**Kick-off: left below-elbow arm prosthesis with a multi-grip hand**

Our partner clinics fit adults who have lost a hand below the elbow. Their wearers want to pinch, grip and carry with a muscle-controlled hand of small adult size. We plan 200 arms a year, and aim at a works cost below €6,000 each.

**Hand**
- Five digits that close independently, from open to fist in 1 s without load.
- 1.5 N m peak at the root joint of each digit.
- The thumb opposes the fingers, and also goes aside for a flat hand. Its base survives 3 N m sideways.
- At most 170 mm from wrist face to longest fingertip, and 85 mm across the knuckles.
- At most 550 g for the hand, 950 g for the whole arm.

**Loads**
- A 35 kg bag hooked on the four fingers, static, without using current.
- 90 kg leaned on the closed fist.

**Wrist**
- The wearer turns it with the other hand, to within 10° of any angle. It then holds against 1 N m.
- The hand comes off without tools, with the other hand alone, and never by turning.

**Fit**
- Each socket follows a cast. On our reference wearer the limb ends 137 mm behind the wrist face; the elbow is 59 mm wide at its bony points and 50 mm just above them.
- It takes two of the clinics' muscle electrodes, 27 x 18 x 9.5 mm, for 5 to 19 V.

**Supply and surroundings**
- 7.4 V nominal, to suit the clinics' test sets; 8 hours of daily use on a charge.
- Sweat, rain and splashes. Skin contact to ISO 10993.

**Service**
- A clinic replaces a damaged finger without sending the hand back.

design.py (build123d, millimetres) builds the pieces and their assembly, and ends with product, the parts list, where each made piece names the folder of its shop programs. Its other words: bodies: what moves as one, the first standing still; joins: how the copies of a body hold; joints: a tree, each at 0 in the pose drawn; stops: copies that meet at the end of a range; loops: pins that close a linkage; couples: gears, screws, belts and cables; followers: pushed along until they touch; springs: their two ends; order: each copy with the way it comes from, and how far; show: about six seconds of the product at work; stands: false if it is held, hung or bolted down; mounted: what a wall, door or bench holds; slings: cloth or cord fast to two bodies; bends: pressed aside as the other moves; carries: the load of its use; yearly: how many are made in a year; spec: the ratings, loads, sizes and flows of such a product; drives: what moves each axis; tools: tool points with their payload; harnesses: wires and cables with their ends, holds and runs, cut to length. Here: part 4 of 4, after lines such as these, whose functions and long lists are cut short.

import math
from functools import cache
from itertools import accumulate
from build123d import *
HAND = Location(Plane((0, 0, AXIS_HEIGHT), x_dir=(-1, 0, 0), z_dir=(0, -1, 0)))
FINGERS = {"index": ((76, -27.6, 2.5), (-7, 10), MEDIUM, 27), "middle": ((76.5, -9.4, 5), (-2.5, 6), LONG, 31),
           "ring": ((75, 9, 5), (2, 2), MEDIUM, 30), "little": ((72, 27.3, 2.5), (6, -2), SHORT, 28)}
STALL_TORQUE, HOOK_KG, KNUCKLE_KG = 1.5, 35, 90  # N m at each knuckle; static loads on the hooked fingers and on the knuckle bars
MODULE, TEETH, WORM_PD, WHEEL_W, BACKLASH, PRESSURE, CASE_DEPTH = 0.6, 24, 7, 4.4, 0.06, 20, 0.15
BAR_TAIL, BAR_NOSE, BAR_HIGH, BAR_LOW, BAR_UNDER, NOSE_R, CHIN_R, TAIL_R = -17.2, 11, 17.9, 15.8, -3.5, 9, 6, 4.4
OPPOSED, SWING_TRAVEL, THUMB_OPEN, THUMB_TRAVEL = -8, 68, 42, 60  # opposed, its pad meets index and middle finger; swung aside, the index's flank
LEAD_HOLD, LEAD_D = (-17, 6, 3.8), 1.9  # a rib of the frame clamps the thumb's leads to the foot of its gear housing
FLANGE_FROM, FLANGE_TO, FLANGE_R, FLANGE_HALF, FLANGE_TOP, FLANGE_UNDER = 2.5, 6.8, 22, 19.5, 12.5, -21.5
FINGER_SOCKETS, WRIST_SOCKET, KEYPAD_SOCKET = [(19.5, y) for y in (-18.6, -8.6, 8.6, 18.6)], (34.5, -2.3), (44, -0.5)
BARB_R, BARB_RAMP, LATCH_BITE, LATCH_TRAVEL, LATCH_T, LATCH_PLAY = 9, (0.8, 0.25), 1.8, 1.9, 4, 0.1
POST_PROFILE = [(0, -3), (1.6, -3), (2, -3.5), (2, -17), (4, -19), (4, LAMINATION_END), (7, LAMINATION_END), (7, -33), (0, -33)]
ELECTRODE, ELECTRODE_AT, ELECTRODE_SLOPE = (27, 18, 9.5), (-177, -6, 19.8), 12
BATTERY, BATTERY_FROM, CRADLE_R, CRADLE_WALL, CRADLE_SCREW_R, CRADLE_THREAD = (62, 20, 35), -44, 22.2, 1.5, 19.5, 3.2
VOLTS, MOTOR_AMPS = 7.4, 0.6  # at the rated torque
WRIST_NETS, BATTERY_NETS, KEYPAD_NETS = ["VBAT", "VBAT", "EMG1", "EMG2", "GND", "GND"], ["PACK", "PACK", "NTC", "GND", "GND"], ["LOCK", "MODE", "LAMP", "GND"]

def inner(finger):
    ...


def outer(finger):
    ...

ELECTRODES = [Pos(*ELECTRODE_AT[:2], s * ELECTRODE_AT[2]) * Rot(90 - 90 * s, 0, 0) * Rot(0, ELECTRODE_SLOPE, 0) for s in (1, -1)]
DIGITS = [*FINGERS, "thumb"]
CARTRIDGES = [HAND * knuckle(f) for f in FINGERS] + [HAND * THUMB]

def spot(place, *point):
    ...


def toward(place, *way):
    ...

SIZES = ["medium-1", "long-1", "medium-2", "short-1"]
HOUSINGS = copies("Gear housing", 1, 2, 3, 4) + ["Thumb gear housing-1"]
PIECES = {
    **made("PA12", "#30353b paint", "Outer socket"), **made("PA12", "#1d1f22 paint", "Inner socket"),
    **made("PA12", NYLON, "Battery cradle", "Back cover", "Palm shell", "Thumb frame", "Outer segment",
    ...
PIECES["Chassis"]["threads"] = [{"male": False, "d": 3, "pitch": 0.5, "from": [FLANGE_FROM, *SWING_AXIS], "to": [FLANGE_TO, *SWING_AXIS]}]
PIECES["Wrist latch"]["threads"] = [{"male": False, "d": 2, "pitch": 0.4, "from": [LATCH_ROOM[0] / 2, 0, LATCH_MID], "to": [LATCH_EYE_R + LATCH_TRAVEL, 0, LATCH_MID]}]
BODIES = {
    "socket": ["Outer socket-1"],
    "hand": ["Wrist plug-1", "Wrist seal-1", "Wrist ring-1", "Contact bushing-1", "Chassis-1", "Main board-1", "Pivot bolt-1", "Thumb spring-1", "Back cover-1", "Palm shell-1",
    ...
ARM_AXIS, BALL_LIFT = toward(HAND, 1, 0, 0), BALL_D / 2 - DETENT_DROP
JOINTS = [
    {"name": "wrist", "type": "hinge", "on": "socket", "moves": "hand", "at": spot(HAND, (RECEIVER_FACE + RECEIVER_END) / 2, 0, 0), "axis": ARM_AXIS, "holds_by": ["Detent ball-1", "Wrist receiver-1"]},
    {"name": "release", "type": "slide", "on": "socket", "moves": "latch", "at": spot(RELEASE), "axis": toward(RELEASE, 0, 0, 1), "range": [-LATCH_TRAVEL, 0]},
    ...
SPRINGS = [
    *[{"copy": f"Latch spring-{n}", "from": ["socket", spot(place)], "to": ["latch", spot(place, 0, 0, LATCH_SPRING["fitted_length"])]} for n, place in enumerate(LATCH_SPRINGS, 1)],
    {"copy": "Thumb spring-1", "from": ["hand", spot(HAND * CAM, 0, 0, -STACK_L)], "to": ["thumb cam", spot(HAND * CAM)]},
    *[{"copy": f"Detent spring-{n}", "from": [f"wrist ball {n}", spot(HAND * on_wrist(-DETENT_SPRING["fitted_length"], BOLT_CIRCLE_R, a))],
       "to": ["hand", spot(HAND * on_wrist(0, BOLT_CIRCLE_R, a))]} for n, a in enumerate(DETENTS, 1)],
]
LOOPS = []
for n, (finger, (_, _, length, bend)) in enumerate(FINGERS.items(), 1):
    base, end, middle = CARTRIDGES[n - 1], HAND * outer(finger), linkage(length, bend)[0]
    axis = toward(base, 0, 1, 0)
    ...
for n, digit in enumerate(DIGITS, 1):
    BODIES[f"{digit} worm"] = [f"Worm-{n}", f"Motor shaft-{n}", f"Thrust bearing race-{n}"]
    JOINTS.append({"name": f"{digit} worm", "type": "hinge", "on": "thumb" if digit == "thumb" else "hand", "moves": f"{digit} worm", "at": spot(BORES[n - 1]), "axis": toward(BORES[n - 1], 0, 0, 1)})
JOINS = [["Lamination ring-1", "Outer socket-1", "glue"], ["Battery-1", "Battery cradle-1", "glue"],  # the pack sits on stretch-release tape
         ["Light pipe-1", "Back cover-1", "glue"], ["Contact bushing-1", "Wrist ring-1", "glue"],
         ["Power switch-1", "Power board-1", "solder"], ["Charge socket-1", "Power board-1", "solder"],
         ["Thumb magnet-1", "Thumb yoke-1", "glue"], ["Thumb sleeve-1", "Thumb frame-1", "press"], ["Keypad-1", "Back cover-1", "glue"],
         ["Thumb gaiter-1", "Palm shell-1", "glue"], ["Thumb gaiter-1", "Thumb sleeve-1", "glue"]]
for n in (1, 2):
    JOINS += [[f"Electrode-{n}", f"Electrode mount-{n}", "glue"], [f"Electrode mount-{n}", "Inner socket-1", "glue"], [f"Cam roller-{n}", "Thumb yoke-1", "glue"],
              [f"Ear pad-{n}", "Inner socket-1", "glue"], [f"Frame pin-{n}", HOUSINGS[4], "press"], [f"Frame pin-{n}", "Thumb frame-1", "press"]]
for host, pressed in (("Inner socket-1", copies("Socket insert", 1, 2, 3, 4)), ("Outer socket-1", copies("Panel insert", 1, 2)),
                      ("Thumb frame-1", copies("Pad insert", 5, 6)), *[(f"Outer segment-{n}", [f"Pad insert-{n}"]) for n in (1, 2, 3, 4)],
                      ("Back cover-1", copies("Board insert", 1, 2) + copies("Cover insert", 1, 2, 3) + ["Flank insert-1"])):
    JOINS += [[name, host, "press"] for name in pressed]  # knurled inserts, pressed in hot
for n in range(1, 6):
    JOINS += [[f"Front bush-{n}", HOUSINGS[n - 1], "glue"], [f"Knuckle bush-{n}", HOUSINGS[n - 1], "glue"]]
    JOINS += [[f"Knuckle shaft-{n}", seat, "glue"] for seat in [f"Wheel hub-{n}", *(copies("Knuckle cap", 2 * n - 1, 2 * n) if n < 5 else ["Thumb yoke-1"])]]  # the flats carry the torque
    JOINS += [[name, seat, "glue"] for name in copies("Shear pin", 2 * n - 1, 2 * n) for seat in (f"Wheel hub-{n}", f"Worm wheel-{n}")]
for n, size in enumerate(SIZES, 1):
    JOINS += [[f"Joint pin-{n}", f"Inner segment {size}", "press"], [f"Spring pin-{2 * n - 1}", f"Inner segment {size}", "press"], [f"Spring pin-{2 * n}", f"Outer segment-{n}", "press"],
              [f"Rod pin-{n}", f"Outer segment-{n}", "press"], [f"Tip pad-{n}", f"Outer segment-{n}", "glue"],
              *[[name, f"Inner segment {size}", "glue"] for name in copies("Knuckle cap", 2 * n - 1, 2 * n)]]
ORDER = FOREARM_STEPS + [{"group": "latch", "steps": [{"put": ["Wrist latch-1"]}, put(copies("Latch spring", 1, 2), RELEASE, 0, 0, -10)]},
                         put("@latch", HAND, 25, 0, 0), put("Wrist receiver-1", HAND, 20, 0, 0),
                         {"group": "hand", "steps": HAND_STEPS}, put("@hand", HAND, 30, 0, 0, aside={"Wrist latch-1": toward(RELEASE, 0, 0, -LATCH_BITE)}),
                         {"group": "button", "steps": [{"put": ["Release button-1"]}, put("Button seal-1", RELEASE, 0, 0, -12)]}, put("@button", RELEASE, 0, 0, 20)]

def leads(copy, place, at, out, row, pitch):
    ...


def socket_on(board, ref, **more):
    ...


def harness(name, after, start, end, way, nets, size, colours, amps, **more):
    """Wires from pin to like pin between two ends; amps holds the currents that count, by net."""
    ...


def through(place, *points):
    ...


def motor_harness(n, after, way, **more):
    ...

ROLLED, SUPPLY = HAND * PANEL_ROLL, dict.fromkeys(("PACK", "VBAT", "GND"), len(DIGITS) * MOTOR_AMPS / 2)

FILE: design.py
HARNESSES = [
    *[motor_harness(n, f"Module screw-{n}", [length, spot(HAND, 10, 0.9 * y, 10)]) for n, ((_, y), length) in enumerate(zip(FINGER_SOCKETS, (29, 29, 27, 25)), 1)],
    motor_harness(5, "Gear motor-5", [50, *through(CARTRIDGES[4], (-53, 0, 7), (-45, 0, 3.4), (-33, 1.5, 3.4), (-23, 6.8, 3.6)), "root", 68,
                                       *through(CARTRIDGES[4], (-2, 11.5, 1)), *through(HAND, (22, 11, -15))],
                  holds={"root": {"by": "Thumb frame-1", "after": "Thumb frame-1", "at": spot(CARTRIDGES[4], *LEAD_HOLD), "along": toward(CARTRIDGES[4], 1, 0, 0)}}),
    harness("Wrist", "Board screw-3", leads("Contact bushing-1", HAND, (FLANGE_FROM, 0, 1), (1, 0, 0), (0, -1, 0), 1.1), socket_on("Main", "J6", fitted_in_place=True),
            [30, spot(HAND, 15, 0, 8.5)], WRIST_NETS, "AWG26 PTFE", "red red white yellow black black", SUPPLY),
    harness("Keypad", "Module screw-4", socket_on("Main", "J7"), socket_on("Button", "J1"), [56, *through(HAND, (52, -1, 12.5), (58, -1, 16), (45, -1, 19.5))],
            KEYPAD_NETS, "AWG32 flex", "white yellow green black", {}),
    harness("Forearm", "@battery", leads("Contact post-1", ROLLED, (POST_PROFILE[-1][1], 0, 0), (-1, 0, 0), (0, 0, 1), 1.1), socket_on("Power", "J1"),
            [96, *through(ROLLED, (-42, 15, 0), (-70, 14, 12), (-92, 13, 12))], WRIST_NETS, "AWG26 PTFE", "red red white yellow black black", SUPPLY),
    harness("Battery", "@battery", leads("Battery-1", ROLLED, (BATTERY_FROM - BATTERY[0], 0, 0), (-1, 0, 0), (0, 0, 1), 1.1), socket_on("Power", "J2"),
            [72, *through(ROLLED, (-126, 0, 0), (-120, 13, 0))], BATTERY_NETS, "AWG26 PTFE", "red red white black black", SUPPLY),
    *[harness(f"Electrode {n}", f"Electrode-{n}", leads(f"Electrode-{n}", HAND * place, (ELECTRODE[0] / 2, 0, 6.4), (1, 0, 0), (0, 1, 0), 0.8), socket_on("Power", f"J{2 + n}", keyed="label: open or close"),
              [110, *through(HAND, (-135, -18, way * 20), (-115, -5, way * 22), (-115, 16, way * 12))], ["VEL", f"EMG{n}", "GND"], "AWG30 PTFE", "red white black", {})
      for n, (place, way) in enumerate(zip(ELECTRODES, (1, -1)), 1)],
]


def grip(fingers, thumb, seconds, **more):
    return {"move": {**{f: a - FINGERS[f][3] for f, a in zip(FINGERS, fingers)}, "thumb": THUMB_OPEN - thumb, **more}, "seconds": seconds}


product = {
    "name": "Bionic forearm prosthesis with five-finger hand",
    "yearly": 200,
    "pieces": PIECES, "bodies": BODIES, "joins": JOINS, "joints": JOINTS, "loops": LOOPS, "springs": SPRINGS,
    "couples": [{"follows": f"{digit} worm", "drive": digit, "ratio": -TEETH, "between": [f"Worm-{n}", f"Worm wheel-{n}"]} for n, digit in enumerate(DIGITS, 1)],
    "followers": [*[{"joint": f"wrist click {n}", "between": [f"Detent ball-{n}", "Wrist receiver-1"], "toward": -1} for n in (1, 2, 3, 4)],
                  {"joint": "thumb click", "between": ["Thumb cam-1", "Cam roller-1"], "toward": 1}],
    "stops": [*[{"joint": "thumb swing", "at": at, "between": ["Thumb yoke-1", "Thumb cam-1"]} for at in (-SWING_TRAVEL, 0)],
              *[{"joint": "release", "at": at, "between": ["Wrist latch-1", "Lamination ring-1"]} for at in (-LATCH_TRAVEL, 0)]],
    # The gaiter is fast to palm and thumb, and folds between them; the yoke presses its folds aside as it swings.
    "slings": [["Thumb gaiter-1", "hand", "thumb"]],
    "bends": [["Thumb gaiter-1", "Thumb yoke-1"]],
    "drives": [{"joint": digit, "by": [f"Gear motor-{n}", f"Motor shaft-{n}"], "rated": 0.5, "peak": STALL_TORQUE, "speed": 115} for n, digit in enumerate(DIGITS, 1)],
    "tools": [*[{"on": f"Inner segment {size}", "at": spot(HAND * inner(f), FINGERS[f][2] / 2, 0, 0), "payload_kg": HOOK_KG / 4} for f, size in zip(FINGERS, SIZES)],
              *[{"on": f"Tip pad-{n}", "at": spot(HAND * outer(f), 28, 0, -9), "payload_kg": 1.6} for n, f in enumerate(FINGERS, 1)],
              {"on": "Thumb tip-1", "at": spot(CARTRIDGES[4], -68, 0, -2), "payload_kg": 2.2}],
    "carries": [{"on": [f"Inner segment {size}" for size in SIZES], "newtons": round(9.81 * HOOK_KG), "way": ARM_AXIS}],  # a bag hooked on the fingers; the worms hold it without current
    "harnesses": HARNESSES,
    "order": ORDER,
    "show": [grip((0, 0, 0, 0), 60, 0.6), grip((42, 44, 44, 46), 34, 0.7), grip((42, 44, 44, 46), 34, 0.9, wrist=-90), grip((0, 0, 0, 0), 55, 0.6),
             grip((44, 45, 15, 5), 26, 0.9), grip((0, 0, 0, 0), 45, 0.9, **{"thumb swing": -SWING_TRAVEL}), grip((0, 78, 78, 85), 24, 0.9),
             grip([bend for *_, bend in FINGERS.values()], THUMB_OPEN, 0.7), {"move": {"wrist": 0, "thumb swing": 0}, "seconds": 0.9}],
    "stands": False, "mounted": ["Inner socket-1"],  # worn on the limb, held by its foam pads above the epicondyles, and by its brim behind the bent elbow
    "spec": {"grams": 950, "volts": VOLTS, "run_hours": 8,  # 500 g of hand at most; sockets and battery are an estimate
             "loads": [*[{"joint": digit, "newton_metres": STALL_TORQUE} for digit in DIGITS], {"joint": "thumb swing", "newton_metres": 3},
                       *[{"on": housing, "newtons": round(9.81 * KNUCKLE_KG), "way": toward(HAND, -1, 0, 0), "at": spot(c, BAR_NOSE, 0, 6)} for housing, c in zip(HOUSINGS[:4], CARTRIDGES)]]},
}
